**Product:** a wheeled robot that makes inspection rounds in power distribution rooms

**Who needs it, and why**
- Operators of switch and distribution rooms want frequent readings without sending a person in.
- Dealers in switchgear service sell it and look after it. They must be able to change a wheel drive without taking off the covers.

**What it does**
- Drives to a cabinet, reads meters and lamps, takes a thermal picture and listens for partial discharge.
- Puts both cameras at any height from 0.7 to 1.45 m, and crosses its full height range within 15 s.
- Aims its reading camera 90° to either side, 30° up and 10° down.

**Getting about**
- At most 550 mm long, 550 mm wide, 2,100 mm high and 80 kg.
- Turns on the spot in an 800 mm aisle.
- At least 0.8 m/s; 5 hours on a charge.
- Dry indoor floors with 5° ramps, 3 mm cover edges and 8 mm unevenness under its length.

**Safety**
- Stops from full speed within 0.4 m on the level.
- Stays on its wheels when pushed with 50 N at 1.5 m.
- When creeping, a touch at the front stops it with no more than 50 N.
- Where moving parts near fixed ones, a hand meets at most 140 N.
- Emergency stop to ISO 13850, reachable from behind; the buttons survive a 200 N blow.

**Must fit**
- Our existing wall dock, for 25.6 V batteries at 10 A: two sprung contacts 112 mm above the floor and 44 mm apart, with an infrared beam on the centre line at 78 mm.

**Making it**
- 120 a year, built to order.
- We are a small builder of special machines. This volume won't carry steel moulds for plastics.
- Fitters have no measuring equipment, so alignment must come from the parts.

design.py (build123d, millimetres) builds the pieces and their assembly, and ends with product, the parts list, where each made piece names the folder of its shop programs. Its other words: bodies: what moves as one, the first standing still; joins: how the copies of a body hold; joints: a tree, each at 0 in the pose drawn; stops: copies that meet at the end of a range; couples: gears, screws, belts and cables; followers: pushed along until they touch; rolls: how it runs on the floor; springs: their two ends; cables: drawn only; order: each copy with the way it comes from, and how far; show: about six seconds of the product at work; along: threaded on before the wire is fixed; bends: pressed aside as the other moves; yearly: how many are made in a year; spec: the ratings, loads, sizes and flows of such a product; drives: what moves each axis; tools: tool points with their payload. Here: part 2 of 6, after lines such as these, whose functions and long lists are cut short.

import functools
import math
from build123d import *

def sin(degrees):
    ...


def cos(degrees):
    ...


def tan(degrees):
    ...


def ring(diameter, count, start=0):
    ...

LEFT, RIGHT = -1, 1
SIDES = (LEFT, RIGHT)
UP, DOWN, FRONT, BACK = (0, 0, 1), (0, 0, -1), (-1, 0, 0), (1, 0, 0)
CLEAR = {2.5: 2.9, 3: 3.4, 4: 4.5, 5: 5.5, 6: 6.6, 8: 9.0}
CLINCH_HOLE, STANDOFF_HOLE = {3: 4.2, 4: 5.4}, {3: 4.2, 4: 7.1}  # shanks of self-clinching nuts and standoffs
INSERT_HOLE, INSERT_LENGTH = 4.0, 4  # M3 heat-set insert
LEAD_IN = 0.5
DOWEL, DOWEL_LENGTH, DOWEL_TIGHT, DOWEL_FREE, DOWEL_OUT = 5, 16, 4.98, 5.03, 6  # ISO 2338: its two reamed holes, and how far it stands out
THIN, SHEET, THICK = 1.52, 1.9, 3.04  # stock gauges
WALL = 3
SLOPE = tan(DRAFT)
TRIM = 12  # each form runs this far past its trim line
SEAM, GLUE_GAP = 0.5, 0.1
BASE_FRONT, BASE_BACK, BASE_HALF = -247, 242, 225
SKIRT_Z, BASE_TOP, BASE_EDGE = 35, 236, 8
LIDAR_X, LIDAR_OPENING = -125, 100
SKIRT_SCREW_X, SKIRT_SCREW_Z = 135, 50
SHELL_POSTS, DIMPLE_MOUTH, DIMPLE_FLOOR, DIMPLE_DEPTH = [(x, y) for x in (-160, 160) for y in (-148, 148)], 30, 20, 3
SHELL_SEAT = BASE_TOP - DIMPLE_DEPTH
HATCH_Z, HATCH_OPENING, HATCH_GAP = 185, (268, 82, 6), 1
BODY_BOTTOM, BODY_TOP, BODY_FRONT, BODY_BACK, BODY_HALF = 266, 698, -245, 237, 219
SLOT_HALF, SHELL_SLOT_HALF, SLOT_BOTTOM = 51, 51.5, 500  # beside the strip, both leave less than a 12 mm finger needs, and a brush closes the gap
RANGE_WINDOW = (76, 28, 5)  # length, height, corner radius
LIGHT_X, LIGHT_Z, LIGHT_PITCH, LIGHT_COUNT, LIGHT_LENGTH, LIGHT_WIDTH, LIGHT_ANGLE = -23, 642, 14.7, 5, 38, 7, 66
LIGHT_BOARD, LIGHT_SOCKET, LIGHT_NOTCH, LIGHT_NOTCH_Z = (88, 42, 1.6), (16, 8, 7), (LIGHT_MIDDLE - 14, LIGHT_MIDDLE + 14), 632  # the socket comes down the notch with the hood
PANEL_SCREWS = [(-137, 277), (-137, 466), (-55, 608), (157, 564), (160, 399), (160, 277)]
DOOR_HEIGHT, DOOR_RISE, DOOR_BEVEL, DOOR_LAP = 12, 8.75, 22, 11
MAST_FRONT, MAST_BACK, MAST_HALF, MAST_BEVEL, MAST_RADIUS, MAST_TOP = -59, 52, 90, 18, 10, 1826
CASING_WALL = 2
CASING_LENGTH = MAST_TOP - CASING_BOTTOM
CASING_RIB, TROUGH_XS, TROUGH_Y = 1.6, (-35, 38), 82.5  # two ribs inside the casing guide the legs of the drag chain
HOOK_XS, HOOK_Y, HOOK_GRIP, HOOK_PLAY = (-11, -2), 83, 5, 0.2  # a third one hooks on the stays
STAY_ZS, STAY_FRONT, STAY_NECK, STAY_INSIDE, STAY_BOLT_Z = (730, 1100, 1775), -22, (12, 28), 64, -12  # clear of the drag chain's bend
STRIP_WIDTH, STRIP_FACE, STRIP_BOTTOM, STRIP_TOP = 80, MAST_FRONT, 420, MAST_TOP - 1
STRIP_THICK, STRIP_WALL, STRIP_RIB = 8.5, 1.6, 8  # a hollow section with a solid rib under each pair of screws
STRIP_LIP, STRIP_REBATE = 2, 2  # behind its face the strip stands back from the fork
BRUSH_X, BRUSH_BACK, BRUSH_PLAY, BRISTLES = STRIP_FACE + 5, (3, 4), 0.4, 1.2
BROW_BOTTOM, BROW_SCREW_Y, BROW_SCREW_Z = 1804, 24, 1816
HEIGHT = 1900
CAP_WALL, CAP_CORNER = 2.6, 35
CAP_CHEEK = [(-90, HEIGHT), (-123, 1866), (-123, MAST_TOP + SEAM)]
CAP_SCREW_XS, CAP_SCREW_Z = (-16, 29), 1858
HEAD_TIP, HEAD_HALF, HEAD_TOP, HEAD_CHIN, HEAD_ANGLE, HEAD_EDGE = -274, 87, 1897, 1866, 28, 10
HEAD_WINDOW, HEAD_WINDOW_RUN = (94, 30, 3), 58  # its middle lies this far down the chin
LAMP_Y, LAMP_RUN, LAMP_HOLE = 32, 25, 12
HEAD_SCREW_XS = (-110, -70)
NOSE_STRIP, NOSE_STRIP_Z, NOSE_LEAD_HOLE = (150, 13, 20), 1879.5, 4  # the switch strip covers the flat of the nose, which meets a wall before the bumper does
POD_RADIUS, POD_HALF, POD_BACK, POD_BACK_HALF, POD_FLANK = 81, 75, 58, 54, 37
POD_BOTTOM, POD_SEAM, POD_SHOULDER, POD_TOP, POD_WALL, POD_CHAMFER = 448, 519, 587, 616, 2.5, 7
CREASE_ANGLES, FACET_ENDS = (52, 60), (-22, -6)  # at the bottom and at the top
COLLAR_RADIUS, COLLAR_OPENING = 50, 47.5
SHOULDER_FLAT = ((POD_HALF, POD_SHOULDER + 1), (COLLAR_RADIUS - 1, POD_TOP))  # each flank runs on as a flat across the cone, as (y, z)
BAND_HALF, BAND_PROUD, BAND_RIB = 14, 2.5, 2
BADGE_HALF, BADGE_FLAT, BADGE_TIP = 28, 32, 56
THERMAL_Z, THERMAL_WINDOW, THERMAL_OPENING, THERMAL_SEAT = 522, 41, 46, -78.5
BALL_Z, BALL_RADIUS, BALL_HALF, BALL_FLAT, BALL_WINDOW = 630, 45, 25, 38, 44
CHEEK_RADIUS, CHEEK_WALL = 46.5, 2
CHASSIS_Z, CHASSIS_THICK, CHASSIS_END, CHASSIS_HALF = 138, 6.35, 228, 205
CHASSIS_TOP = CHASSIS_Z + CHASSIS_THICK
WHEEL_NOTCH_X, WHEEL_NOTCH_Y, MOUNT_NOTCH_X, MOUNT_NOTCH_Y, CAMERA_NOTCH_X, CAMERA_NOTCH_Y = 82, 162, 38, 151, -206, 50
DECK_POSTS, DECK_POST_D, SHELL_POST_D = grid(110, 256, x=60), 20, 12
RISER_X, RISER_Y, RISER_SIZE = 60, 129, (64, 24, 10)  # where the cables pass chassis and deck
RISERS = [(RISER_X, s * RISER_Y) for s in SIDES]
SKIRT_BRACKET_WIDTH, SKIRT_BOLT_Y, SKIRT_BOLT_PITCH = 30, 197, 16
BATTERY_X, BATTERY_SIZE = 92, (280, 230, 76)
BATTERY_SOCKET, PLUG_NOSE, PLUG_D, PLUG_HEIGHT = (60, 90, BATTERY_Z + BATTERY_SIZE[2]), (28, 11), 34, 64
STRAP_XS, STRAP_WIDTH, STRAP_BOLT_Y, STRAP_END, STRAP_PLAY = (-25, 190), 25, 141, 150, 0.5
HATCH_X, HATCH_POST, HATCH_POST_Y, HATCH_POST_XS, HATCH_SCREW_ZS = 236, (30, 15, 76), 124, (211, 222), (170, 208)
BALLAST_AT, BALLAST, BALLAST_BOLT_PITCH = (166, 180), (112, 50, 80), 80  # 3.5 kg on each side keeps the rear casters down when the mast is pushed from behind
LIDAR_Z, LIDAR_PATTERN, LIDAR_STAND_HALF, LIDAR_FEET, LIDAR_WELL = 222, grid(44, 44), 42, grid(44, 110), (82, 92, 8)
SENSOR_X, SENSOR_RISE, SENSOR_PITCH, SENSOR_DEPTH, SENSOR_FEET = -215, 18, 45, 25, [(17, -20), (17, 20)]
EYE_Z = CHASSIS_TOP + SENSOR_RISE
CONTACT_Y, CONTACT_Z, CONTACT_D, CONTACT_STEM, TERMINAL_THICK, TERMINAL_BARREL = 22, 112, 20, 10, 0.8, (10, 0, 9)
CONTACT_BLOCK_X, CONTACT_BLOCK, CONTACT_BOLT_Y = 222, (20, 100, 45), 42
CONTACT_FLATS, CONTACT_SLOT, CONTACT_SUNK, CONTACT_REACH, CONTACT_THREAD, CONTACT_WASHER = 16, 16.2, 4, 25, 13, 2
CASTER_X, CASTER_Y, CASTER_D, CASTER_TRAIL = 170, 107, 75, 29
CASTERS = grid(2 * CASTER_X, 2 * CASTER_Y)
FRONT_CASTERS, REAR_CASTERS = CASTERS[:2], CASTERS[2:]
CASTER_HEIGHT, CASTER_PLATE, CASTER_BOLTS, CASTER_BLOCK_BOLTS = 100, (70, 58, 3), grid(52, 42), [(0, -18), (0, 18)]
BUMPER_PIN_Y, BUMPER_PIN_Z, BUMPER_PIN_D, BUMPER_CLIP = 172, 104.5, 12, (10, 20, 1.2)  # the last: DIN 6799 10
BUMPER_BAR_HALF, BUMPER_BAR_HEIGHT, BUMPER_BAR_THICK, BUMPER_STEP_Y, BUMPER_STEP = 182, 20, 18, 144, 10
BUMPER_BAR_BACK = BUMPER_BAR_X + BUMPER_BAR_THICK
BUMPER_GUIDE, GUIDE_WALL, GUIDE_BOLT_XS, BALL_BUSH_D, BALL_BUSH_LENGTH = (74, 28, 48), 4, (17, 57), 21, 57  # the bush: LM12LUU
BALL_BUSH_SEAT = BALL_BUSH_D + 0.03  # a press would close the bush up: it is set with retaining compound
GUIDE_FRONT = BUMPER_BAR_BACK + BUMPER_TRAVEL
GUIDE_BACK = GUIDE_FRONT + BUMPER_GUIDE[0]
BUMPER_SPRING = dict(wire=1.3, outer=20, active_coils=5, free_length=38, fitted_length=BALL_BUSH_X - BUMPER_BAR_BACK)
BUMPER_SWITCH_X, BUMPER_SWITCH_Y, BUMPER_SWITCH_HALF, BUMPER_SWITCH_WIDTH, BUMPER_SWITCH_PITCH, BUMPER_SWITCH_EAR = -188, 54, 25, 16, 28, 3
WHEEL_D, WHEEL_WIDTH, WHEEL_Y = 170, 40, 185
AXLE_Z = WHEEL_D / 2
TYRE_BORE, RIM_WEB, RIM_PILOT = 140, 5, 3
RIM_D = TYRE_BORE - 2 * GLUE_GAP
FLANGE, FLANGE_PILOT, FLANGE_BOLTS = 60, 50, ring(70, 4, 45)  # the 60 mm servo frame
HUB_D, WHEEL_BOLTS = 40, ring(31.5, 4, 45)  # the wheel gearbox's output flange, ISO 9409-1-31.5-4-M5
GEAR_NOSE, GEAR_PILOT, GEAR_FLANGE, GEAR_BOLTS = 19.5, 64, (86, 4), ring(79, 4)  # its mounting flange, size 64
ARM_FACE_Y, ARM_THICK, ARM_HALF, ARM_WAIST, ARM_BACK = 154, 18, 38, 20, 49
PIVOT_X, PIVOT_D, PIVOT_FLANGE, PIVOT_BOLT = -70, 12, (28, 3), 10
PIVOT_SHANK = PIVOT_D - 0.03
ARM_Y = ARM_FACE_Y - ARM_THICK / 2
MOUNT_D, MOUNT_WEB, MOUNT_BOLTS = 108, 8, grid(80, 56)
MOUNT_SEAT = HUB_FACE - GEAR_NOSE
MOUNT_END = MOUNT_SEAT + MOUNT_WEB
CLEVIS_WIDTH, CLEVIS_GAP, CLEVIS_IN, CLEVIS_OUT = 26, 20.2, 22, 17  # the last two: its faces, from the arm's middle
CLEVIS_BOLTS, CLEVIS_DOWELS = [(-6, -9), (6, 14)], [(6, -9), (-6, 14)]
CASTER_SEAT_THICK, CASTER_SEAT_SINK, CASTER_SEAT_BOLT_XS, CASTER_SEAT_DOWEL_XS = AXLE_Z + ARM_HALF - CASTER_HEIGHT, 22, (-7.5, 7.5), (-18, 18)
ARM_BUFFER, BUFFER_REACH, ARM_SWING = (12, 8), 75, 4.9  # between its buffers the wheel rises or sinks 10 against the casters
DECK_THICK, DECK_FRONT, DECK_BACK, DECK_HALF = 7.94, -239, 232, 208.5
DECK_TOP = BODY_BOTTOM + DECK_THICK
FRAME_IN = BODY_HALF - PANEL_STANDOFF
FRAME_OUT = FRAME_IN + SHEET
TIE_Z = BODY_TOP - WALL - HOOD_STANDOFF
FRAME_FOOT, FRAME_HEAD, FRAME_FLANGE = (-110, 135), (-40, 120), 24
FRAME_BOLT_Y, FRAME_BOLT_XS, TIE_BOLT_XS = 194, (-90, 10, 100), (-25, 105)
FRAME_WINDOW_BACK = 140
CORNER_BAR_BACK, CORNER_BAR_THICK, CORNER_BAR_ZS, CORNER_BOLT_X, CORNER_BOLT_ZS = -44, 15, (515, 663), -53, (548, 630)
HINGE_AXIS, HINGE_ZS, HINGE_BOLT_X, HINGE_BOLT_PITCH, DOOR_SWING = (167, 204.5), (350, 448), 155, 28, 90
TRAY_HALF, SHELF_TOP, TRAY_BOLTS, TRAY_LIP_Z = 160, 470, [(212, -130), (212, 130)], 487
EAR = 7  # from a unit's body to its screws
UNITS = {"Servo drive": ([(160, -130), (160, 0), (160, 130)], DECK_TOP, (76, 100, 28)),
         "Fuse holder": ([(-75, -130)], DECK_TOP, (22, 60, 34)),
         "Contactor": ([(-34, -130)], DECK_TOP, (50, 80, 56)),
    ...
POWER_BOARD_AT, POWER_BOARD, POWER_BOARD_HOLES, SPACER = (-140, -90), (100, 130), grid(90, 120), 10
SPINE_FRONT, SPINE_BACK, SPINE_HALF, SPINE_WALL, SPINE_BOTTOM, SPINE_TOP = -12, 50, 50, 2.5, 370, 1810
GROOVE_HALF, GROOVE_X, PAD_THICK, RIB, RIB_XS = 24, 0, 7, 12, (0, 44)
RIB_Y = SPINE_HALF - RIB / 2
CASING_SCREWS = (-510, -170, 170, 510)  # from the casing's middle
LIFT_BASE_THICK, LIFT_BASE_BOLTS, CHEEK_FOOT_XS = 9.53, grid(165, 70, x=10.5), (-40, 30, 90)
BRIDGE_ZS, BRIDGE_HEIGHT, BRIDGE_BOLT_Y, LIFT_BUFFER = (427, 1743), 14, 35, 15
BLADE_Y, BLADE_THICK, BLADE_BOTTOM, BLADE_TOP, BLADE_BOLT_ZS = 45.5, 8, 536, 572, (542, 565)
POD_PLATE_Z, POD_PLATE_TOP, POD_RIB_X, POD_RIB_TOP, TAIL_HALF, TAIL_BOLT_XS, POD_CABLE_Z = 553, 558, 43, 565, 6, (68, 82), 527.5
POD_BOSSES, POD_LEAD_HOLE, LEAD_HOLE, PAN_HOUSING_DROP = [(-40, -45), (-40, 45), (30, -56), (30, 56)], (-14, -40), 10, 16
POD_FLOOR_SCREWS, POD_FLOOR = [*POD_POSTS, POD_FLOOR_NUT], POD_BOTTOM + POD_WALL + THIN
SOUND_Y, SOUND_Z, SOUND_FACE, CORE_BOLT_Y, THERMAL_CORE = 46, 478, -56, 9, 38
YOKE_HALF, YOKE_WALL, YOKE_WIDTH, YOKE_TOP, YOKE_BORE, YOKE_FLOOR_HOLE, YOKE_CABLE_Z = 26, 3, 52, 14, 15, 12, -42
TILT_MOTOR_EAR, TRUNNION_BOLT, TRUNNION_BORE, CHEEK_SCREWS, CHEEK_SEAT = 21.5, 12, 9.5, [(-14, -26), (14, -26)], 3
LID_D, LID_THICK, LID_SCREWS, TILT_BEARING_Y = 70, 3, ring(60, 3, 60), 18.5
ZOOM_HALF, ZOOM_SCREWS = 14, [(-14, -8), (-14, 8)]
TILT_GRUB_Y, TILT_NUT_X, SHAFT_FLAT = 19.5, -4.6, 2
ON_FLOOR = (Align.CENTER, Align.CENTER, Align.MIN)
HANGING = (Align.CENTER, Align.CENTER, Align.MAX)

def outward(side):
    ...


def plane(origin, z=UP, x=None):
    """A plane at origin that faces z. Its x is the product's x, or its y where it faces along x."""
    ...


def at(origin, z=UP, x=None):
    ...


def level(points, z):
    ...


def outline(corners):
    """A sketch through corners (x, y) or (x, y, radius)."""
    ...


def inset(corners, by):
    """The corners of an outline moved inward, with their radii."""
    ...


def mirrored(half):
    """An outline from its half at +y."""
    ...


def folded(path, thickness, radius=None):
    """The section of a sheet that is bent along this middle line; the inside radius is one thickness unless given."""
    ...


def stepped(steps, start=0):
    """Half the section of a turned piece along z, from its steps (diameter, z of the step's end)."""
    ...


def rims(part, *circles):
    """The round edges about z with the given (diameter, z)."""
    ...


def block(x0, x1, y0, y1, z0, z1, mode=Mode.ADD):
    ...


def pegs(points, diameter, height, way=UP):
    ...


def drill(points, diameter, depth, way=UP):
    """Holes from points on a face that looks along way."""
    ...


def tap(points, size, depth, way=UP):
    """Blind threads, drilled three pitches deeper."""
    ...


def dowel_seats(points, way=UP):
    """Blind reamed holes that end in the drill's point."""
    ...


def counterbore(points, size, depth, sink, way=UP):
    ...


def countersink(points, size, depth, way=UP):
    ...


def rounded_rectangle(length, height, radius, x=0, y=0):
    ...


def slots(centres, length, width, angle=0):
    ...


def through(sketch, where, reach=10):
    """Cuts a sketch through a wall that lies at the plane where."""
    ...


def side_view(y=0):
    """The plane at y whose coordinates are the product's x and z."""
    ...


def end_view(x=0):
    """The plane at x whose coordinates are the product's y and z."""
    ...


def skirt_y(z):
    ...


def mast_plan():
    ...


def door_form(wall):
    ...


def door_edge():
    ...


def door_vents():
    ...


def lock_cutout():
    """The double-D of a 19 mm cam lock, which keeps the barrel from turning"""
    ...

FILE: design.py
def make_left_door():
    with BuildPart() as part:
        add(door_form(0))
        add(door_form(WALL), mode=Mode.SUBTRACT)
        extrude(door_edge(), amount=DOOR_HEIGHT, mode=Mode.INTERSECT)
        through(door_vents(), Plane.XY.offset(DOOR_HEIGHT))
        through(lock_cutout(), Plane.XY.offset(DOOR_HEIGHT))
    return part.part


def make_right_door():
    with BuildPart() as part:
        add(mirror(make_left_door(), Plane.YZ, mode=Mode.PRIVATE))
    return part.part


def make_light_bar():
    with BuildPart() as part:
        extrude(slots([(0, 0)], LIGHT_LENGTH - 2 * GLUE_GAP, LIGHT_WIDTH - 2 * GLUE_GAP), amount=WALL)
    return part.part


def make_range_window():
    with BuildPart() as part:
        extrude(rounded_rectangle(RANGE_WINDOW[0] - 2 * GLUE_GAP, RANGE_WINDOW[1] - 2 * GLUE_GAP, RANGE_WINDOW[2] - GLUE_GAP), amount=WALL)
    return part.part


# ---------------------------------------------------------------- covers of the mast, and the head
def casing_section():
    wall, (tip, root) = MAST_HALF - CASING_WALL, HOOK_XS
    front_rib, back_rib = ([(x - CASING_RIB / 2, wall), (x - CASING_RIB / 2, TROUGH_Y), (x + CASING_RIB / 2, TROUGH_Y), (x + CASING_RIB / 2, wall)] for x in TROUGH_XS)
    hook = [(root - CASING_RIB, wall), (root - CASING_RIB, HOOK_Y + CASING_RIB), (tip, HOOK_Y + CASING_RIB), (tip, HOOK_Y), (root, HOOK_Y), (root, wall)]
    *bevel, corner = inset(mast_plan(), CASING_WALL)[:3]
    outer = [(MAST_FRONT, SLOT_HALF, 0.5), *mast_plan()[:3], (MAST_BACK, SEAM / 2, 0.5)]
    inner = [(MAST_FRONT + CASING_WALL, SLOT_HALF, 0.5), *bevel, *[(x, y, 0.5) for x, y in front_rib + hook + back_rib], corner, (MAST_BACK - CASING_WALL, SEAM / 2, 0.5)]
    return outline(outer + inner[::-1])


def make_mast_casing():
    with BuildPart() as part:
        extrude(casing_section(), amount=CASING_LENGTH / 2, both=True)
        drill([(MAST_BACK, RIB_Y, z) for z in CASING_SCREWS], CLEAR[4], CASING_WALL, BACK)
    return part.part


def make_casing_stay():
    """Reaches from the spine's flank round the path of the limit flag. The casing slides forward onto its finger, which sets the width of the slot."""
    (near, far), flank, tip = STAY_NECK, SPINE_HALF + SHEET / 2, HOOK_XS[0] + HOOK_GRIP
    outside, under, edge = MAST_HALF - CASING_WALL - HOOK_PLAY, HOOK_Y + CASING_RIB + HOOK_PLAY, HOOK_Y - 2
    finger = [(HOOK_XS[0] - 3, edge, 1), (HOOK_XS[0] - 3, under, 1), (tip - 2, under), (tip, under + 0.8), (tip, outside - 0.8), (tip - 2, outside)]
    leaf = [(near, flank + 6), (far, flank + 6), (far, edge, 12), *finger, (STAY_FRONT, outside, 2), (STAY_FRONT, STAY_INSIDE, 8), (near, STAY_INSIDE, 3)]
    with BuildPart() as part:
        extrude(outline(leaf), amount=SHEET / 2, both=True)
        extrude(end_view(near) * folded([(flank, STAY_BOLT_Z), (flank, 0), (flank + 8, 0)], SHEET), amount=far - near, dir=BACK)
        extrude(side_view(flank) * rounded_rectangle(RIB_XS[1] - RIB_XS[0] + 11, 14, 2, sum(RIB_XS) / 2, STAY_BOLT_Z), amount=SHEET / 2, both=True)
        drill([(x, SPINE_HALF, STAY_BOLT_Z) for x in RIB_XS], CLEAR[4], SHEET, outward(LEFT))
    return part.part


BRUSH_Y = BROW_SCREW_Y + STRIP_RIB / 2


def strip_section():
    """A chamber between two ribs, and a groove for a brush in each edge."""
    half, rebate = STRIP_WIDTH / 2, STRIP_WIDTH / 2 - STRIP_REBATE
    front, back = (BRUSH_X - STRIP_FACE + k * (BRUSH_BACK[0] + BRUSH_PLAY) / 2 for k in (-1, 1))
    edge = [(STRIP_LIP, half), (STRIP_LIP, rebate), (front, rebate), (front, BRUSH_Y), (back, BRUSH_Y), (back, rebate), (STRIP_THICK, rebate)]
    with BuildSketch() as sketch:
        add(outline(mirrored([(0, half, 1), *[(x, y, 0.5) for x, y in edge]])))
        add(rounded_rectangle(STRIP_THICK - 2 * STRIP_WALL, 2 * BROW_SCREW_Y - STRIP_RIB, 1, STRIP_THICK / 2), mode=Mode.SUBTRACT)
    return sketch.sketch


STRIP_SCREWS = [(0, s * BROW_SCREW_Y, z) for z in (BRIDGE_ZS[0], BROW_SCREW_Z) for s in SIDES]


def make_mast_strip():
    with BuildPart() as part:
        extrude(Plane.XY.offset(STRIP_BOTTOM) * strip_section(), amount=STRIP_TOP - STRIP_BOTTOM)
        drill(STRIP_SCREWS, CLEAR[4], STRIP_THICK, FRONT)
    return part.part


def make_slot_brush():
    """y = 0 is the floor of its groove."""
    (thick, depth), low, high, reach = BRUSH_BACK, SLOT_BOTTOM + 1, BROW_BOTTOM - 1, SLOT_HALF - SEAM - BRUSH_Y
    with BuildPart() as part:
        extrude(Plane.XY.offset(low) * rounded_rectangle(thick, depth, 0.5, y=depth / 2), amount=high - low)
        for z0, z1 in ((low, POD_SEAM), (BLADE_TOP + 1, high)):
            block(-BRISTLES / 2, BRISTLES / 2, depth, reach, z0, z1)
    return part.part


def make_mast_brow():
    top = MAST_TOP - SEAM
    with BuildPart() as part:
        extrude(rounded_rectangle(2 * SLOT_HALF - SEAM, top - BROW_BOTTOM, 1, y=(top + BROW_BOTTOM) / 2 - BROW_SCREW_Z), amount=THIN)
        drill([(s * BROW_SCREW_Y, 0, THIN) for s in SIDES], CLEAR[4], THIN)
    return part.part


def cap_form(wall):
    front, low = CAP_CHEEK[1][0] - TRIM, MAST_TOP - TRIM
    with BuildPart() as form:
        extrude(side_view() * outline([(front, low), (MAST_BACK - wall, low), (MAST_BACK - wall, HEIGHT - wall, CAP_CORNER - wall), (front, HEIGHT - wall)]), amount=MAST_HALF - wall, both=True)
        fillet([e for e in form.edges() if abs(e.center().Y) > 1 and e.center().X > front + 1 and e.center().Z > low + 1], MAST_RADIUS - wall)
    return form.part


def make_mast_cap():
    (x0, z0), (x1, z1), (x2, z2) = CAP_CHEEK
    with BuildPart() as part:
        add(cap_form(0))
        add(cap_form(CAP_WALL), mode=Mode.SUBTRACT)
        extrude(side_view() * outline([(x0, z0 + 1), (x0, z0 - 4), (x1, z1, 20), (x2, z2, 9), (MAST_BACK + 1, z2), (MAST_BACK + 1, z0 + 1)]), amount=MAST_HALF + 1, both=True, mode=Mode.INTERSECT)
        for side in SIDES:
            with Locations(*[at((x, side * (HEAD_HALF - WALL), CAP_SCREW_Z), outward(side)) for x in CAP_SCREW_XS]):
                Cone(5, 9, 4, align=ON_FLOOR)
            drill([(x, side * MAST_HALF, CAP_SCREW_Z) for x in CAP_SCREW_XS], CLEAR[4], MAST_HALF - HEAD_HALF + WALL, outward(side))
    return part.part


def chin(run=0.0, y=0.0, depth=0.0):
    """The plane on the head's sloping underside, run down from the nose; it faces outward and its x lies across."""
    way = Vector(-sin(HEAD_ANGLE), 0, -cos(HEAD_ANGLE))
    return plane(Vector(HEAD_TIP + run * cos(HEAD_ANGLE), y, HEAD_CHIN - run * sin(HEAD_ANGLE)) - way * depth, way, (0, 1, 0))


def head_form(wall):
    rear = MAST_FRONT + 2 * TRIM
    view = [(HEAD_TIP, HEAD_TOP), (HEAD_TIP, HEAD_CHIN), (HEAD_TIP + (HEAD_CHIN - MAST_TOP) / tan(HEAD_ANGLE), MAST_TOP, 40), (rear, MAST_TOP), (rear, HEAD_TOP)]
    with BuildPart() as form:
        extrude(side_view() * outline(inset(view, wall)), amount=HEAD_HALF - wall, both=True)
        fillet([e for e in form.edges() if e.center().X < MAST_FRONT and (abs(e.center().Y) > 1 or e.center().X < HEAD_TIP + TRIM)], HEAD_EDGE - wall)
    return form.part


def make_head():
    with BuildPart() as part:
        add(head_form(0))
        add(head_form(WALL), mode=Mode.SUBTRACT)
        split(bisect_by=end_view(MAST_FRONT - SEAM), keep=Keep.BOTTOM)
        extrude(chin(HEAD_WINDOW_RUN) * rounded_rectangle(*HEAD_WINDOW), amount=-2, mode=Mode.SUBTRACT)
        through(rounded_rectangle(HEAD_WINDOW[0] - 6, HEAD_WINDOW[1] - 6, 2), chin(HEAD_WINDOW_RUN), WALL + 1)
        drill([chin(LAMP_RUN, s * LAMP_Y).origin for s in SIDES], LAMP_HOLE + 2 * GLUE_GAP, WALL + 1, chin().z_dir)
        drill([(HEAD_TIP, 0, NOSE_STRIP_Z)], NOSE_LEAD_HOLE, WALL + 1, FRONT)
        for side in SIDES:
            countersink([(x, side * HEAD_HALF, CAP_SCREW_Z) for x in HEAD_SCREW_XS], 4, WALL, outward(side))
    return part.part


def make_nose_strip():
    """z = 0 is the face that is bonded to the head's nose."""
    length, height, depth = NOSE_STRIP
    with BuildPart() as part:
        extrude(rounded_rectangle(length, height, 3), amount=depth)
        fillet(part.faces().sort_by(Axis.Z)[-1].edges(), 2)
    return part.part


def make_head_window():
    with BuildPart() as part:
        extrude(rounded_rectangle(HEAD_WINDOW[0] - 0.6, HEAD_WINDOW[1] - 0.6, HEAD_WINDOW[2]), amount=2)
    return part.part


# ---------------------------------------------------------------- covers of the pod, about the pan axis
def pod_section(z, grow):
    """A round front, a facet that leans, a flat flank and a bevelled back."""
    share = (z - POD_BOTTOM) / (POD_SHOULDER - POD_BOTTOM)
    crease, facet = (a + (b - a) * share for a, b in (CREASE_ANGLES, FACET_ENDS))
    radius, half, back, lag = POD_RADIUS + grow, POD_HALF + grow, POD_BACK + grow, grow * tan(22.5)
    flank = [(-radius * cos(crease), radius * sin(crease)), (facet, half), (POD_FLANK + lag, half), (back, POD_BACK_HALF + lag)]
    with BuildSketch(Plane.XY.offset(z)) as sketch:
        with BuildLine():
            side = Polyline(*mirrored(flank))
            ThreePointArc(side @ 1, (-radius, 0), side @ 0)
        make_face()
    return sketch.sketch


def pod_prism(grow, z0, z1):
    """The pod's flanks between two heights."""
    with BuildPart() as form:
        loft([pod_section(z, grow) for z in (POD_BOTTOM - 2, POD_TOP + 2)], ruled=True)
        block(-2 * POD_RADIUS, 2 * POD_RADIUS, -2 * POD_RADIUS, 2 * POD_RADIUS, z0, z1, Mode.INTERSECT)
    return form.part


def pod_form(wall, z0, z1):
    run = (POD_RADIUS - COLLAR_RADIUS) / (POD_TOP - POD_SHOULDER)
    wide, low = POD_RADIUS + TRIM, POD_RADIUS - POD_CHAMFER
    profile = [(-TRIM, POD_BOTTOM), (low, POD_BOTTOM), (wide, POD_BOTTOM + wide - low), (wide, POD_SHOULDER - TRIM / run),
               (COLLAR_RADIUS - TRIM * run, POD_TOP + TRIM), (-TRIM, POD_TOP + TRIM)]
    flank, collar = (Vector(p) for p in SHOULDER_FLAT)
    eave, ridge = (tuple(p)[:2] for p in (flank * 2 - collar, collar * 2 - flank))
    half = [(eave[0], POD_BOTTOM - TRIM), eave, ridge]
    with BuildPart() as form:
        revolve(plane((0, 0, 0), (0, -1, 0)) * outline([(max(r, 0), z) for r, z, _ in inset(profile, wall)]), Axis.Z)
        extrude(end_view() * outline(inset(half + [(-y, z) for y, z in half[::-1]], wall)), amount=wide, both=True, mode=Mode.INTERSECT)
        add(pod_prism(-wall, z0, z1), mode=Mode.INTERSECT)
    return form.part


def make_pod_top():
    rim = POD_SEAM + BAND_RIB / 2
    with BuildPart() as bosses:
        pegs(level(POD_BOSSES, POD_PLATE_TOP), 9, POD_TOP - POD_PLATE_TOP)
        add(pod_form(POD_WALL / 2, rim, POD_TOP), mode=Mode.INTERSECT)
    with BuildPart() as part:
        add(pod_form(0, rim, POD_TOP))
        add(pod_form(POD_WALL, rim - 1, POD_TOP - POD_WALL), mode=Mode.SUBTRACT)
        add(bosses.part)
        drill([(0, 0, POD_TOP)], 2 * COLLAR_OPENING, 10)
        drill(level(POD_BOSSES, POD_PLATE_TOP), INSERT_HOLE, INSERT_LENGTH + 3, DOWN)
        for side in SIDES:
            block(POD_BACK - 6, POD_BACK + 1, side * (BLADE_Y - TAIL_HALF - 1), side * (BLADE_Y + TAIL_HALF + 1), rim, POD_RIB_TOP + SEAM, Mode.SUBTRACT)
        drill([(-POD_RADIUS - 1, 0, THERMAL_Z)], THERMAL_OPENING, 8, FRONT)
    return part.part


def make_pod_bottom():
    rim = POD_SEAM - BAND_RIB / 2
    with BuildPart() as part:
        add(pod_form(0, POD_BOTTOM - 1, rim))
        add(pod_form(POD_WALL, POD_BOTTOM - 1, rim + 1), mode=Mode.SUBTRACT)
        drill([(-POD_RADIUS - 1, 0, THERMAL_Z)], THERMAL_OPENING, 8, FRONT)
        drill(level(POD_FLOOR_SCREWS, POD_BOTTOM), CLEAR[3], POD_WALL, DOWN)
        drill([(-POD_RADIUS, SOUND_Y + y, SOUND_Z + z) for y, z in ring(11, 6) + [(0, 0)]], 3, POD_RADIUS + SOUND_FACE, FRONT)  # the discharge sensor listens forward, right of the nose
    return part.part


def make_pod_band():
    far = 2 * POD_RADIUS
    badge = mirrored([(-BADGE_TIP, BAND_HALF - 1), (-BADGE_FLAT, BADGE_HALF), (BADGE_FLAT, BADGE_HALF), (BADGE_TIP, BAND_HALF - 1)])
    with BuildPart() as shape:
        block(-far, far, -far, far, POD_SEAM - BAND_HALF, POD_SEAM + BAND_HALF)
        extrude(plane((0, 0, THERMAL_Z), FRONT) * outline(badge), amount=far)
    with BuildPart() as part:
        add(pod_prism(BAND_PROUD, THERMAL_Z - BADGE_HALF - 1, THERMAL_Z + BADGE_HALF + 1))
        add(shape.part, mode=Mode.INTERSECT)
        add(pod_prism(0.3, POD_SEAM + BAND_RIB / 2, POD_TOP), mode=Mode.SUBTRACT)
        add(pod_prism(0.3, POD_BOTTOM, POD_SEAM - BAND_RIB / 2), mode=Mode.SUBTRACT)
        add(pod_prism(-POD_WALL, POD_BOTTOM, POD_TOP), mode=Mode.SUBTRACT)
        pegs([(THERMAL_SEAT + 1.5, 0, THERMAL_Z)], THERMAL_OPENING - 1, 4, FRONT)
        drill([(THERMAL_SEAT - 6, 0, THERMAL_Z)], THERMAL_WINDOW + 0.4, 6, FRONT)
        drill([(THERMAL_SEAT, 0, THERMAL_Z)], THERMAL_WINDOW - 5, 8, FRONT)
        block(POD_BACK - 6, POD_BACK + BAND_PROUD + 1, -BLADE_Y - 5, -BLADE_Y + 5, POD_SEAM + BAND_RIB / 2, POD_TOP, Mode.SUBTRACT)  # open above, for leads with their plugs on
    return part.part


def make_ball():
    """The camera's drum: it looks along x and tilts about y."""
    inner, side = BALL_RADIUS - POD_WALL, BALL_HALF - POD_WALL
    with BuildPart() as room:
        Sphere(inner, rotation=(90, 0, 0))
        block(-BALL_RADIUS, BALL_FLAT - 3.5, -BALL_HALF + LID_THICK + 4, side, -BALL_RADIUS, BALL_RADIUS, Mode.INTERSECT)
        pegs([(0, 0, 0)], LID_D - 5, BALL_HALF, outward(LEFT))
        drill([(x, -BALL_HALF, z) for x, z in LID_SCREWS], 8, LID_THICK + 7, outward(LEFT))
    with BuildPart() as part:
        Sphere(BALL_RADIUS, rotation=(90, 0, 0))
        block(-BALL_RADIUS - 1, BALL_FLAT, -BALL_HALF, BALL_HALF, -BALL_RADIUS - 1, BALL_RADIUS + 1, Mode.INTERSECT)
        add(room.part, mode=Mode.SUBTRACT)
        drill([(0, -BALL_HALF, 0)], LID_D + 0.4, LID_THICK, outward(LEFT))
        drill([(x, -BALL_HALF + LID_THICK, z) for x, z in LID_SCREWS], INSERT_HOLE, INSERT_LENGTH + 3, outward(LEFT))
        drill([(BALL_FLAT, 0, 0)], BALL_WINDOW + 0.4, 2, BACK)
        drill([(BALL_FLAT, 0, 0)], BALL_WINDOW - 8, 4, BACK)
        pegs([(0, side, 0)], 12, side - ZOOM_HALF - 1, outward(LEFT))
        pegs([(x, side, z) for x, z in ZOOM_SCREWS], 8, side - ZOOM_HALF, outward(LEFT))
        block(TILT_NUT_X - 6, 0, ZOOM_HALF + 1, side, -5.5, 5.5)
        countersink([(x, BALL_HALF, z) for x, z in ZOOM_SCREWS], 3, BALL_HALF - ZOOM_HALF, outward(RIGHT))
        extrude(side_view(BALL_HALF) * Rot(0, 0, 180) * d_shaft(0.1), amount=BALL_HALF - ZOOM_HALF - 1, mode=Mode.SUBTRACT)
        block(TILT_NUT_X - 2.4, TILT_NUT_X + 0.2, ZOOM_HALF, TILT_GRUB_Y + 3.3, -2.85, 2.85, Mode.SUBTRACT)  # pocket of the M3 nut for the set screw on the motor's flat
        drill([(0, TILT_GRUB_Y, 0)], CLEAR[3], BALL_RADIUS, BACK)
    return part.part


def d_shaft(play=0.0):
    """The steppers' 5 mm shaft with its flat."""
    with BuildSketch() as sketch:
        Circle(2.5 + play / 2)
        with Locations((SHAFT_FLAT + 1 + play / 2, 0)):
            Rectangle(2, 6, mode=Mode.SUBTRACT)
    return sketch.sketch


def make_ball_window():
    with BuildPart() as part:
        Cylinder(BALL_WINDOW / 2, 2, align=ON_FLOOR)
    return part.part


def make_ball_cheek():
    """The cap over one leg of the yoke; z runs along the tilt axis and y is up."""
    leg = YOKE_HALF + YOKE_WALL
    with BuildPart() as part:
        Sphere(CHEEK_RADIUS, rotation=(0, 90, 0))
        with BuildPart(mode=Mode.SUBTRACT):
            Sphere(CHEEK_RADIUS - CHEEK_WALL, rotation=(0, 90, 0))
            drill(level(CHEEK_SCREWS, CHEEK_RADIUS), 9, CHEEK_RADIUS - leg)
        split(bisect_by=Plane.XY.offset(YOKE_HALF))
        block(-YOKE_WIDTH / 2 - SEAM, YOKE_WIDTH / 2 + SEAM, -CHEEK_RADIUS, 0, 0, leg, Mode.SUBTRACT)
        block(-3, 3, -CHEEK_RADIUS, -20, 0, leg + 7, Mode.SUBTRACT)
        counterbore(level(CHEEK_SCREWS, CHEEK_RADIUS), 3, CHEEK_RADIUS - leg, CHEEK_RADIUS - leg - CHEEK_SEAT)
    return part.part


# ---------------------------------------------------------------- chassis
def shifted(points, x, y):
    return [(x + dx, y + dy) for dx, dy in points]


def risers():
    with BuildSketch() as sketch:
        for x, y in RISERS:
            add(rounded_rectangle(*RISER_SIZE, x, y))
    return sketch.sketch


CASTER_SCREWS = [p for x, y in CASTERS for p in shifted(CASTER_BOLTS, x, y)]
CASTER_BLOCK_SCREWS = [p for x, y in REAR_CASTERS for p in shifted(CASTER_BLOCK_BOLTS, x, y)]
HATCH_POST_BOLTS = [(x, s * HATCH_POST_Y) for s in SIDES for x in HATCH_POST_XS]
HATCH_SCREWS = [(s * HATCH_POST_Y, z) for s in SIDES for z in HATCH_SCREW_ZS]
SKIRT_BOLTS = [(x + k * SKIRT_BOLT_PITCH / 2, s * SKIRT_BOLT_Y) for s in SIDES for x in (-SKIRT_SCREW_X, SKIRT_SCREW_X) for k in (-1, 1)]
CLEVIS_SCREWS, CLEVIS_PINS = ([(PIVOT_X - s * x, s * (ARM_Y - y)) for s in SIDES for x, y in pattern] for pattern in (CLEVIS_BOLTS, CLEVIS_DOWELS))
ARM_BUFFERS = [(PIVOT_X + k * BUFFER_REACH, s * ARM_Y) for s in SIDES for k in (-1, 1)]
GUIDE_BOLTS = [(GUIDE_FRONT + x, s * BUMPER_PIN_Y) for s in SIDES for x in GUIDE_BOLT_XS]
STRAP_BOLTS = [(x, s * STRAP_BOLT_Y) for x in STRAP_XS for s in SIDES]
BALLAST_BOLTS = [(BALLAST_AT[0] + k * BALLAST_BOLT_PITCH / 2, s * BALLAST_AT[1]) for s in SIDES for k in (-1, 1)]
SWITCH_BOLTS = [(BUMPER_SWITCH_X, s * BUMPER_SWITCH_Y + k * BUMPER_SWITCH_PITCH / 2) for s in SIDES for k in (-1, 1)]
CONTACT_BOLTS = [(CONTACT_BLOCK_X, s * CONTACT_BOLT_Y) for s in SIDES]
SENSOR_BOLTS = shifted(SENSOR_FEET, SENSOR_X, 0)


def make_chassis_plate():
    side = [(CAMERA_NOTCH_X, CAMERA_NOTCH_Y, 4), (-CHASSIS_END, CAMERA_NOTCH_Y, 5), (-CHASSIS_END, CHASSIS_HALF, 70), (-WHEEL_NOTCH_X, CHASSIS_HALF, 5), (-WHEEL_NOTCH_X, WHEEL_NOTCH_Y, 5),
            (-MOUNT_NOTCH_X, WHEEL_NOTCH_Y, 4), (-MOUNT_NOTCH_X, MOUNT_NOTCH_Y, 4), (MOUNT_NOTCH_X, MOUNT_NOTCH_Y, 4), (MOUNT_NOTCH_X, WHEEL_NOTCH_Y, 4),
            (WHEEL_NOTCH_X, WHEEL_NOTCH_Y, 5), (WHEEL_NOTCH_X, CHASSIS_HALF, 5), (CHASSIS_END, CHASSIS_HALF, 30)]
    holes = [(STRAP_BOLTS + CONTACT_BOLTS, 5), (HATCH_POST_BOLTS + GUIDE_BOLTS, CLEAR[5]),
             (SKIRT_BOLTS + SENSOR_BOLTS + SWITCH_BOLTS + shifted(LIDAR_FEET, LIDAR_X, 0) + ARM_BUFFERS, 4),
             (DECK_POSTS, CLEAR[8]), (CLEVIS_SCREWS + BALLAST_BOLTS, CLEAR[6]), (CLEVIS_PINS, DOWEL_FREE), (SHELL_POSTS, CLEAR[4])]
    with BuildPart() as part:
        extrude(outline(mirrored(side)), amount=CHASSIS_THICK)
        through(risers(), Plane.XY)
        for points, diameter in holes:
            drill(level(points, CHASSIS_THICK), diameter, CHASSIS_THICK)
        through(rounded_rectangle(*LIDAR_WELL, x=LIDAR_X), Plane.XY)
        countersink(level(CASTER_BLOCK_SCREWS, CHASSIS_THICK), 6, CHASSIS_THICK)
    return part.part


def make_caster_block():
    """The spacer over a rear caster."""
    length, width, height = *CASTER_PLATE[:2], CHASSIS_Z - CASTER_HEIGHT
    with BuildPart() as part:
        Box(length, width, height, align=ON_FLOOR)
        tap(level(CASTER_BOLTS, 0), 6, 11, DOWN)
        tap(level(CASTER_BLOCK_BOLTS, height), 6, 12)
    return part.part


def post(diameter, length, size, depth):
    with BuildPart() as part:
        Cylinder(diameter / 2, length, align=ON_FLOOR)
        chamfer(part.edges().filter_by(GeomType.CIRCLE), LEAD_IN)
        tap([(0, 0, length)], size, depth)
        tap([(0, 0, 0)], size, depth, DOWN)
    return part.part


def make_deck_post():
    return post(DECK_POST_D, BODY_BOTTOM - CHASSIS_TOP, 8, 18)


def make_shell_post():
    return post(SHELL_POST_D, SHELL_SEAT - WALL - CHASSIS_TOP, 4, 11)


SKIRT_WAY = Vector(0, 1, SLOPE).normalized()
SKIRT_NUT = Vector(0, skirt_y(SKIRT_SCREW_Z), SKIRT_SCREW_Z) - SKIRT_WAY * (WALL + SHEET)


def make_skirt_bracket():
    """Hangs from the chassis and leans with the shell's wall."""
    top, low = CHASSIS_Z - SHEET / 2, SKIRT_Z + 5
    path = [(SKIRT_BOLT_Y - 8, top), *[(skirt_y(z) - WALL - SHEET / 2, z) for z in (top, low)]]
    with BuildPart() as part:
        extrude(end_view() * folded(path, SHEET), amount=SKIRT_BRACKET_WIDTH / 2, both=True)
        drill([(k * SKIRT_BOLT_PITCH / 2, SKIRT_BOLT_Y, CHASSIS_Z) for k in (-1, 1)], CLEAR[4], SHEET)
        drill([SKIRT_NUT - SKIRT_WAY], CLINCH_HOLE[4], SHEET + 2, -SKIRT_WAY)
    return part.part


def make_battery_tray():
    """The battery slides in on it from behind, up to the lip."""
    lip, half = -BATTERY_SIZE[0] / 2 - SHEET / 2, BATTERY_SIZE[1] / 2
    with BuildPart() as part:
        extrude(side_view() * folded([(lip, 18), (lip, SHEET / 2), (CHASSIS_END - BATTERY_X, SHEET / 2)], SHEET), amount=half - 15, both=True)
        for x in STRAP_XS:
            extrude(rounded_rectangle(STRAP_WIDTH, 2 * STRAP_END, 3, x=x - BATTERY_X), amount=SHEET)
        drill(level(shifted(STRAP_BOLTS, -BATTERY_X, 0), SHEET), CLEAR[5], SHEET)
    return part.part


def hat(half, height, end, thickness):
    """The middle line of a hat section that is half wide and height high on that line."""
    return [(-end, thickness / 2), (-half, thickness / 2), (-half, height), (half, height), (half, thickness / 2), (end, thickness / 2)]


def make_battery_strap():
    with BuildPart() as part:
        extrude(end_view() * folded(hat(BATTERY_SIZE[1] / 2 + STRAP_PLAY + SHEET / 2, BATTERY_SIZE[2] + STRAP_PLAY + SHEET / 2, STRAP_END, SHEET), SHEET), amount=STRAP_WIDTH / 2, both=True)
        drill([(0, s * STRAP_BOLT_Y, SHEET) for s in SIDES], CLEAR[5], SHEET)
    return part.part


def make_hatch_post():
    """x = 0 is the face that the hatch lies on."""
    length, width, height = HATCH_POST
    with BuildPart() as part:
        block(-length, 0, -width / 2, width / 2, 0, height)
        tap([(x - HATCH_X, 0, 0) for x in HATCH_POST_XS], 5, 12, DOWN)
        tap([(0, 0, z - CHASSIS_TOP) for z in HATCH_SCREW_ZS], 4, 9, BACK)
    return part.part


def make_ballast():
    """A sawn length of flat bar."""
    with BuildPart() as part:
        Box(*BALLAST, align=ON_FLOOR)
        tap([(k * BALLAST_BOLT_PITCH / 2, 0, 0) for k in (-1, 1)], 6, 12, DOWN)
    return part.part


def make_battery_hatch():
    """Lies flush in the shell's back, and presses the battery against the tray's lip."""
    width, height, radius = HATCH_OPENING
    with BuildPart() as part:
        extrude(rounded_rectangle(width - 2 * HATCH_GAP, height - 2 * HATCH_GAP, radius - HATCH_GAP), amount=THICK)
        drill([(y, z - HATCH_Z, THICK) for y, z in HATCH_SCREWS], CLEAR[4], THICK)
    return part.part

def make_lidar_stand():
    """Its feet lie under the chassis, so that the lidar comes out downward."""
    height = LIDAR_Z - CHASSIS_Z + SHEET
    with BuildPart() as part:
        extrude(end_view() * folded(hat(LIDAR_STAND_HALF, height - SHEET / 2, LIDAR_FEET[1][1] + 8, SHEET), SHEET), amount=32, both=True)
        drill(level(LIDAR_PATTERN, height), CLEAR[3], SHEET)
        drill(level(LIDAR_FEET, SHEET), CLEAR[4], SHEET)
    return part.part


def sensor_angle(rise):
    with BuildPart() as part:
        extrude(side_view() * folded([(SHEET / 2, rise + 8), (SHEET / 2, SHEET / 2), (26, SHEET / 2)], SHEET), amount=30, both=True)
        drill(level(SENSOR_FEET, SHEET), CLEAR[4], SHEET)
        drill([(0, s * SENSOR_PITCH / 2, rise) for s in SIDES], CLEAR[3], SHEET, FRONT)
    return part.part


def make_sensor_bracket():
    return sensor_angle(SENSOR_RISE)


def make_camera_bracket():
    """Its foot lies under the chassis, so that the camera comes out downward through the notch."""
    return sensor_angle(EYE_Z - CHASSIS_Z + SHEET)


def make_contact_block():
    """The slot along its back takes the flats of both contacts."""
    (depth, width, height), z = CONTACT_BLOCK, CONTACT_Z - CHASSIS_Z
    with BuildPart() as part:
        Box(depth, width, height, align=HANGING)
        block(depth / 2 - CONTACT_SUNK, depth, -width, width, z - CONTACT_SLOT / 2, z + CONTACT_SLOT / 2, Mode.SUBTRACT)
        drill([(0, s * CONTACT_BOLT_Y, 0) for s in SIDES], CLEAR[5], height)
        drill([(depth / 2, s * CONTACT_Y, z) for s in SIDES], CONTACT_STEM + 0.2, depth, BACK)
    return part.part


CONTACT_SEAT = CONTACT_BLOCK_X + CONTACT_BLOCK[0] / 2 - CONTACT_SUNK


def make_charging_contact():
    """Two flats keep it from turning, and a nut on its M10 stem clamps it in the block. The terminal is screwed to the stem's end, metal on metal."""
    head = BASE_BACK - CONTACT_SEAT
    with BuildPart() as part:
        revolve(stepped([(CONTACT_STEM, 0), (CONTACT_D, head)], -CONTACT_REACH), Axis.Z)
        chamfer(rims(part, (CONTACT_D, head)), LEAD_IN)
        chamfer(rims(part, (CONTACT_STEM, -CONTACT_REACH)), 1)
        for side in SIDES:
            block(-CONTACT_D, CONTACT_D, side * CONTACT_FLATS / 2, side * CONTACT_D, 0, CONTACT_SUNK + SEAM, Mode.SUBTRACT)
        tap([(0, 0, -CONTACT_REACH)], 5, 11, DOWN)
    return part.part


def make_bumper_bar():
    """z = 0 is the face that is bonded to the bumper; its ends step back into the bumper's corners."""
    half = BUMPER_BAR_HEIGHT / 2
    with BuildPart() as part:
        block(-BUMPER_BAR_HALF, BUMPER_BAR_HALF, -half, half, 0, BUMPER_BAR_THICK)
        for side in SIDES:
            block(side * BUMPER_STEP_Y, side * BUMPER_BAR_HALF, -half, half, 0, BUMPER_STEP, Mode.SUBTRACT)
        countersink([(s * BUMPER_PIN_Y, 0, BUMPER_STEP) for s in SIDES], 6, BUMPER_BAR_THICK - BUMPER_STEP, DOWN)
    return part.part


def make_bumper_guide():
    """About the pin, from its front face. The bush lies against the back wall with the spring before it, and the bar stops on the front face."""
    (length, width, height), top = BUMPER_GUIDE, CHASSIS_Z - BUMPER_PIN_Z
    with BuildPart() as part:
        block(0, length, -width / 2, width / 2, top - height, top)
        drill([(0, 0, 0)], BALL_BUSH_SEAT, length - GUIDE_WALL, FRONT)
        drill([(0, 0, 0)], BUMPER_PIN_D + 2, length, FRONT)
        lead_in((0, 0, 0), BALL_BUSH_SEAT, FRONT)
        tap([(x, 0, top) for x in GUIDE_BOLT_XS], 5, 12)
    return part.part


BUMPER_GROOVE = (GUIDE_BACK - BUMPER_BAR_BACK, GUIDE_BACK - BUMPER_BAR_BACK + BUMPER_CLIP[2] + 0.05)


def make_bumper_pin():
    """A length of hardened and ground shaft."""
    end = BUMPER_GROOVE[0] + 5
    with BuildPart() as part:
        revolve(stepped([(BUMPER_PIN_D, BUMPER_GROOVE[0]), (BUMPER_CLIP[0], BUMPER_GROOVE[1]), (BUMPER_PIN_D, end)]), Axis.Z)
        chamfer(rims(part, (BUMPER_PIN_D, 0), (BUMPER_PIN_D, end)), LEAD_IN)
        tap([(0, 0, 0)], 6, 14, DOWN)
    return part.part


def coil(spring):
    with BuildPart() as part:
        Cylinder(spring["outer"] / 2, spring["fitted_length"], align=ON_FLOOR)
        Cylinder(spring["outer"] / 2 - spring["wire"], spring["fitted_length"], align=ON_FLOOR, mode=Mode.SUBTRACT)
    return part.part


def make_bumper_spring():
    return coil(BUMPER_SPRING)


# ---------------------------------------------------------------- wheel drive, about its axle; z points outward from the swing arm's face
def make_swing_arm():
    """The rocker. One piece serves both sides: it is the same about its middle plane."""
    half, nose, under, shoulder = ARM_THICK / 2, CASTER_SEAT_DOWEL_XS[0] - CASTER_X - 7, ARM_HALF - CASTER_SEAT_THICK, MOUNT_BOLTS[0][0] - 6
    front, back = (PIVOT_X + k * (CLEVIS_WIDTH / 2 + 2) for k in (-1, 1))
    corners = [(nose, ARM_HALF, 3), (nose, under, 3), (front - 40, under, 20), (front, -ARM_WAIST, 15), (back, -ARM_WAIST, 7), (shoulder, -ARM_HALF, 5), (ARM_BACK, -ARM_HALF, 6),
               (ARM_BACK, ARM_HALF, 6), (shoulder, ARM_HALF, 5), (back, ARM_WAIST, 7), (front, ARM_WAIST, 7), (front - 15, ARM_HALF, 10)]
    with BuildPart() as part:
        extrude(outline(corners), amount=half, both=True)
        through(rounded_rectangle(FLANGE + 0.4, FLANGE + 0.4, 7), Plane.XY)
        drill([(PIVOT_X, 0, half)], PIVOT_D + 2, ARM_THICK)
        drill(level(MOUNT_BOLTS, half), 5, ARM_THICK)
        for xs, diameter in ((CASTER_SEAT_BOLT_XS, 6), (CASTER_SEAT_DOWEL_XS, DOWEL_FREE)):
            drill([(x - CASTER_X, under + CASTER_SEAT_THICK / 2, half) for x in xs], diameter, ARM_THICK)
    return part.part


CASTER_SEAT_BOLTS = [(x, -CASTER_PLATE[1] / 2, CASTER_SEAT_THICK / 2) for x in CASTER_SEAT_BOLT_XS]
CASTER_SEAT_DOWELS = [(x, CASTER_PLATE[1] / 2, CASTER_SEAT_THICK / 2) for x in CASTER_SEAT_DOWEL_XS]


def make_caster_seat():
    """Carries a front caster; its face at +y is dowelled and screwed to the nose of the swing arm."""
    length, width = CASTER_PLATE[:2]
    with BuildPart() as part:
        Box(length, width, CASTER_SEAT_THICK, align=ON_FLOOR)
        tap(level(CASTER_BOLTS, 0), 6, 11, DOWN)
        counterbore(CASTER_SEAT_BOLTS, 6, width, CASTER_SEAT_SINK, outward(LEFT))
        dowel_seats(CASTER_SEAT_DOWELS, outward(RIGHT))
    return part.part


def make_pivot_clevis():
    """About the pivot; the pin comes in from +y. A dowel and a diamond pin in the chassis set the wheel's toe and track."""
    top, half, low = CHASSIS_Z - AXLE_Z, CLEVIS_WIDTH / 2, -15
    with BuildPart() as part:
        extrude(side_view(-CLEVIS_OUT) * outline([(-half, top), (-half, low, 10), (half, low, 10), (half, top)]), amount=CLEVIS_IN + CLEVIS_OUT, dir=outward(RIGHT))
        through(rounded_rectangle(CLEVIS_GAP, 2 * (top - 22), 7), end_view(), CLEVIS_WIDTH)
        drill([(0, CLEVIS_IN, 0)], PIVOT_D, CLEVIS_IN + CLEVIS_OUT, outward(RIGHT))
        drill([(0, CLEVIS_IN, PIVOT_BOLT)], 4, CLEVIS_IN, outward(RIGHT))
        tap(level(CLEVIS_BOLTS, top), 6, 13)
        dowel_seats(level(CLEVIS_DOWELS, top))
    return part.part


def make_pivot_pin(shank=PIVOT_SHANK):
    """z = 0 is the face of the clevis; a screw through its flange keeps it in, and keeps it from turning."""
    (across, thick), tip = PIVOT_FLANGE, -CLEVIS_IN - CLEVIS_OUT
    with BuildPart() as part:
        revolve(stepped([(shank, 0), (across, thick)], tip), Axis.Z)
        chamfer(rims(part, (shank, tip), (across, thick)), LEAD_IN)
        drill([(PIVOT_BOLT, 0, thick)], CLEAR[4], thick)
    return part.part


def make_gearbox_mount():
    """A cup that holds the gearbox deep inside the wheel, so that both drives fit in line."""
    with BuildPart() as part:
        Cylinder(MOUNT_D / 2, MOUNT_END, align=ON_FLOOR)
        revolve(stepped([(GEAR_FLANGE[0] + 1, MOUNT_SEAT), (GEAR_PILOT + 0.03, MOUNT_END)]), Axis.Z, mode=Mode.SUBTRACT)
        chamfer(rims(part, (GEAR_FLANGE[0] + 1, 0), (GEAR_PILOT + 0.03, MOUNT_SEAT), (MOUNT_D, 0), (MOUNT_D, MOUNT_END)), LEAD_IN)
        drill(level(MOUNT_BOLTS, MOUNT_END), CLEAR[5], MOUNT_END)
        drill(level(GEAR_BOLTS, MOUNT_END), 4, MOUNT_WEB)
    return part.part


def make_wheel_rim():
    """A dish that reaches back over the gearbox, centred on its output flange; z = 0 is its outer face."""
    inside, floor, seat = RIM_D - 12, -RIM_WEB - RIM_PILOT, HUB_D + 0.04
    with BuildPart() as part:
        Cylinder(RIM_D / 2, WHEEL_WIDTH, align=HANGING)
        revolve(stepped([(inside, floor), (seat, -RIM_WEB), (21, 0)], -WHEEL_WIDTH), Axis.Z, mode=Mode.SUBTRACT)
        chamfer(rims(part, (RIM_D, 0), (RIM_D, -WHEEL_WIDTH), (inside, -WHEEL_WIDTH)), 1)
        chamfer(rims(part, (seat, floor)), LEAD_IN)
        drill(level(WHEEL_BOLTS, 0), CLEAR[5], RIM_WEB)
    return part.part


# ---------------------------------------------------------------- body frame
def unit_bolts(z):
    return [(x, y + s * (size[1] / 2 + EAR)) for spots, base, size in UNITS.values() if base == z for x, y in spots for s in SIDES]


FRAME_BOLTS = [(x, s * FRAME_BOLT_Y) for s in SIDES for x in FRAME_BOLT_XS]
TIE_BOLTS = [(x, s * FRAME_BOLT_Y) for s in SIDES for x in TIE_BOLT_XS]
POWER_BOARD_BOLTS = shifted(POWER_BOARD_HOLES, *POWER_BOARD_AT)


def make_deck():
    holes = [(DECK_POSTS, CLEAR[8]), (LIFT_BASE_BOLTS, 6), (FRAME_BOLTS + TRAY_BOLTS, 5), (unit_bolts(DECK_TOP) + SENSOR_BOLTS, 4), (POWER_BOARD_BOLTS, 3), ([BATTERY_SOCKET[:2]], PLUG_D + 4)]
    with BuildPart() as part:
        extrude(outline(mirrored([(DECK_FRONT, DECK_HALF, 75), (DECK_BACK, DECK_HALF, 34)])), amount=DECK_THICK)
        through(risers(), Plane.XY)
        for points, diameter in holes:
            drill(level(points, DECK_THICK), diameter, DECK_THICK)
    return part.part


HINGE_BOLTS = [(HINGE_BOLT_X, z + k * HINGE_BOLT_PITCH / 2) for z in HINGE_ZS for k in (-1, 1)]
CORNER_BOLTS = [(CORNER_BOLT_X, z) for z in CORNER_BOLT_ZS]


def make_left_frame():
    """A steel side wall with a flange on the deck, two under the tie plate with the notch for the light's socket between them, and a window behind the door."""
    foot, head, low = DECK_TOP + 2 * SHEET, TIE_Z - 2 * SHEET, BODY_BOTTOM + 2
    (f0, f1), (front, back), middle, tip = FRAME_FOOT, LIGHT_NOTCH, -FRAME_IN - SHEET / 2, FRAME_FLANGE - FRAME_OUT
    wall = [(-146, low, 2), (f0 - 3, low, 2), (f0 - 3, foot + 2, 1), (f0, foot + 2, 1), (f0, foot), (f1, foot), (f1, foot + 2, 1), (f1 + 3, foot + 2, 1), (f1 + 3, low, 2),
            (176, low, 2), (176, 565, 20), (FRAME_HEAD[1] + 5, head, 3),
            (back, head), (back, LIGHT_NOTCH_Z, 4), (front, LIGHT_NOTCH_Z, 4), (front, head), (-64, head, 3), (-64, 500, 5), (-146, 472, 3)]
    with BuildPart() as part:
        extrude(side_view(middle) * outline(wall), amount=SHEET / 2, both=True)
        for (x0, x1), z, toward in ((FRAME_FOOT, DECK_TOP + SHEET / 2, 1), *[(span, TIE_Z - SHEET / 2, -1) for span in ((FRAME_HEAD[0], front), (back, FRAME_HEAD[1]))]):
            extrude(end_view(x0) * folded([(tip, z), (middle, z), (middle, z + toward * 8)], SHEET), amount=x1 - x0, dir=BACK)
        through(outline([(-121, 298, 8), (FRAME_WINDOW_BACK, 298, 8), (FRAME_WINDOW_BACK, 486, 8), (-50, 486, 8), (-121, 456, 8)]), side_view(middle))
        through(outline([(-36, 516, 10), (FRAME_WINDOW_BACK, 516, 10), (FRAME_WINDOW_BACK, 570, 10), (112, 620, 10), (-36, 620, 10)]), side_view(middle))
        drill([(x, -FRAME_OUT, z) for x, z in PANEL_SCREWS], STANDOFF_HOLE[4], SHEET, outward(LEFT))
        drill([(x, -FRAME_OUT, z) for x, z in HINGE_BOLTS + CORNER_BOLTS], CLEAR[4], SHEET, outward(LEFT))
        drill([(x, -FRAME_BOLT_Y, DECK_TOP + SHEET) for x in FRAME_BOLT_XS], CLEAR[5], SHEET)
        drill([(x, -FRAME_BOLT_Y, TIE_Z) for x in TIE_BOLT_XS], CLINCH_HOLE[4], SHEET)
    return part.part


def make_right_frame():
    with BuildPart() as part:
        add(mirror(make_left_frame(), Plane.XZ, mode=Mode.PRIVATE))
    return part.part


CORNER_BAR_MIDDLE = sum(CORNER_BAR_ZS) / 2
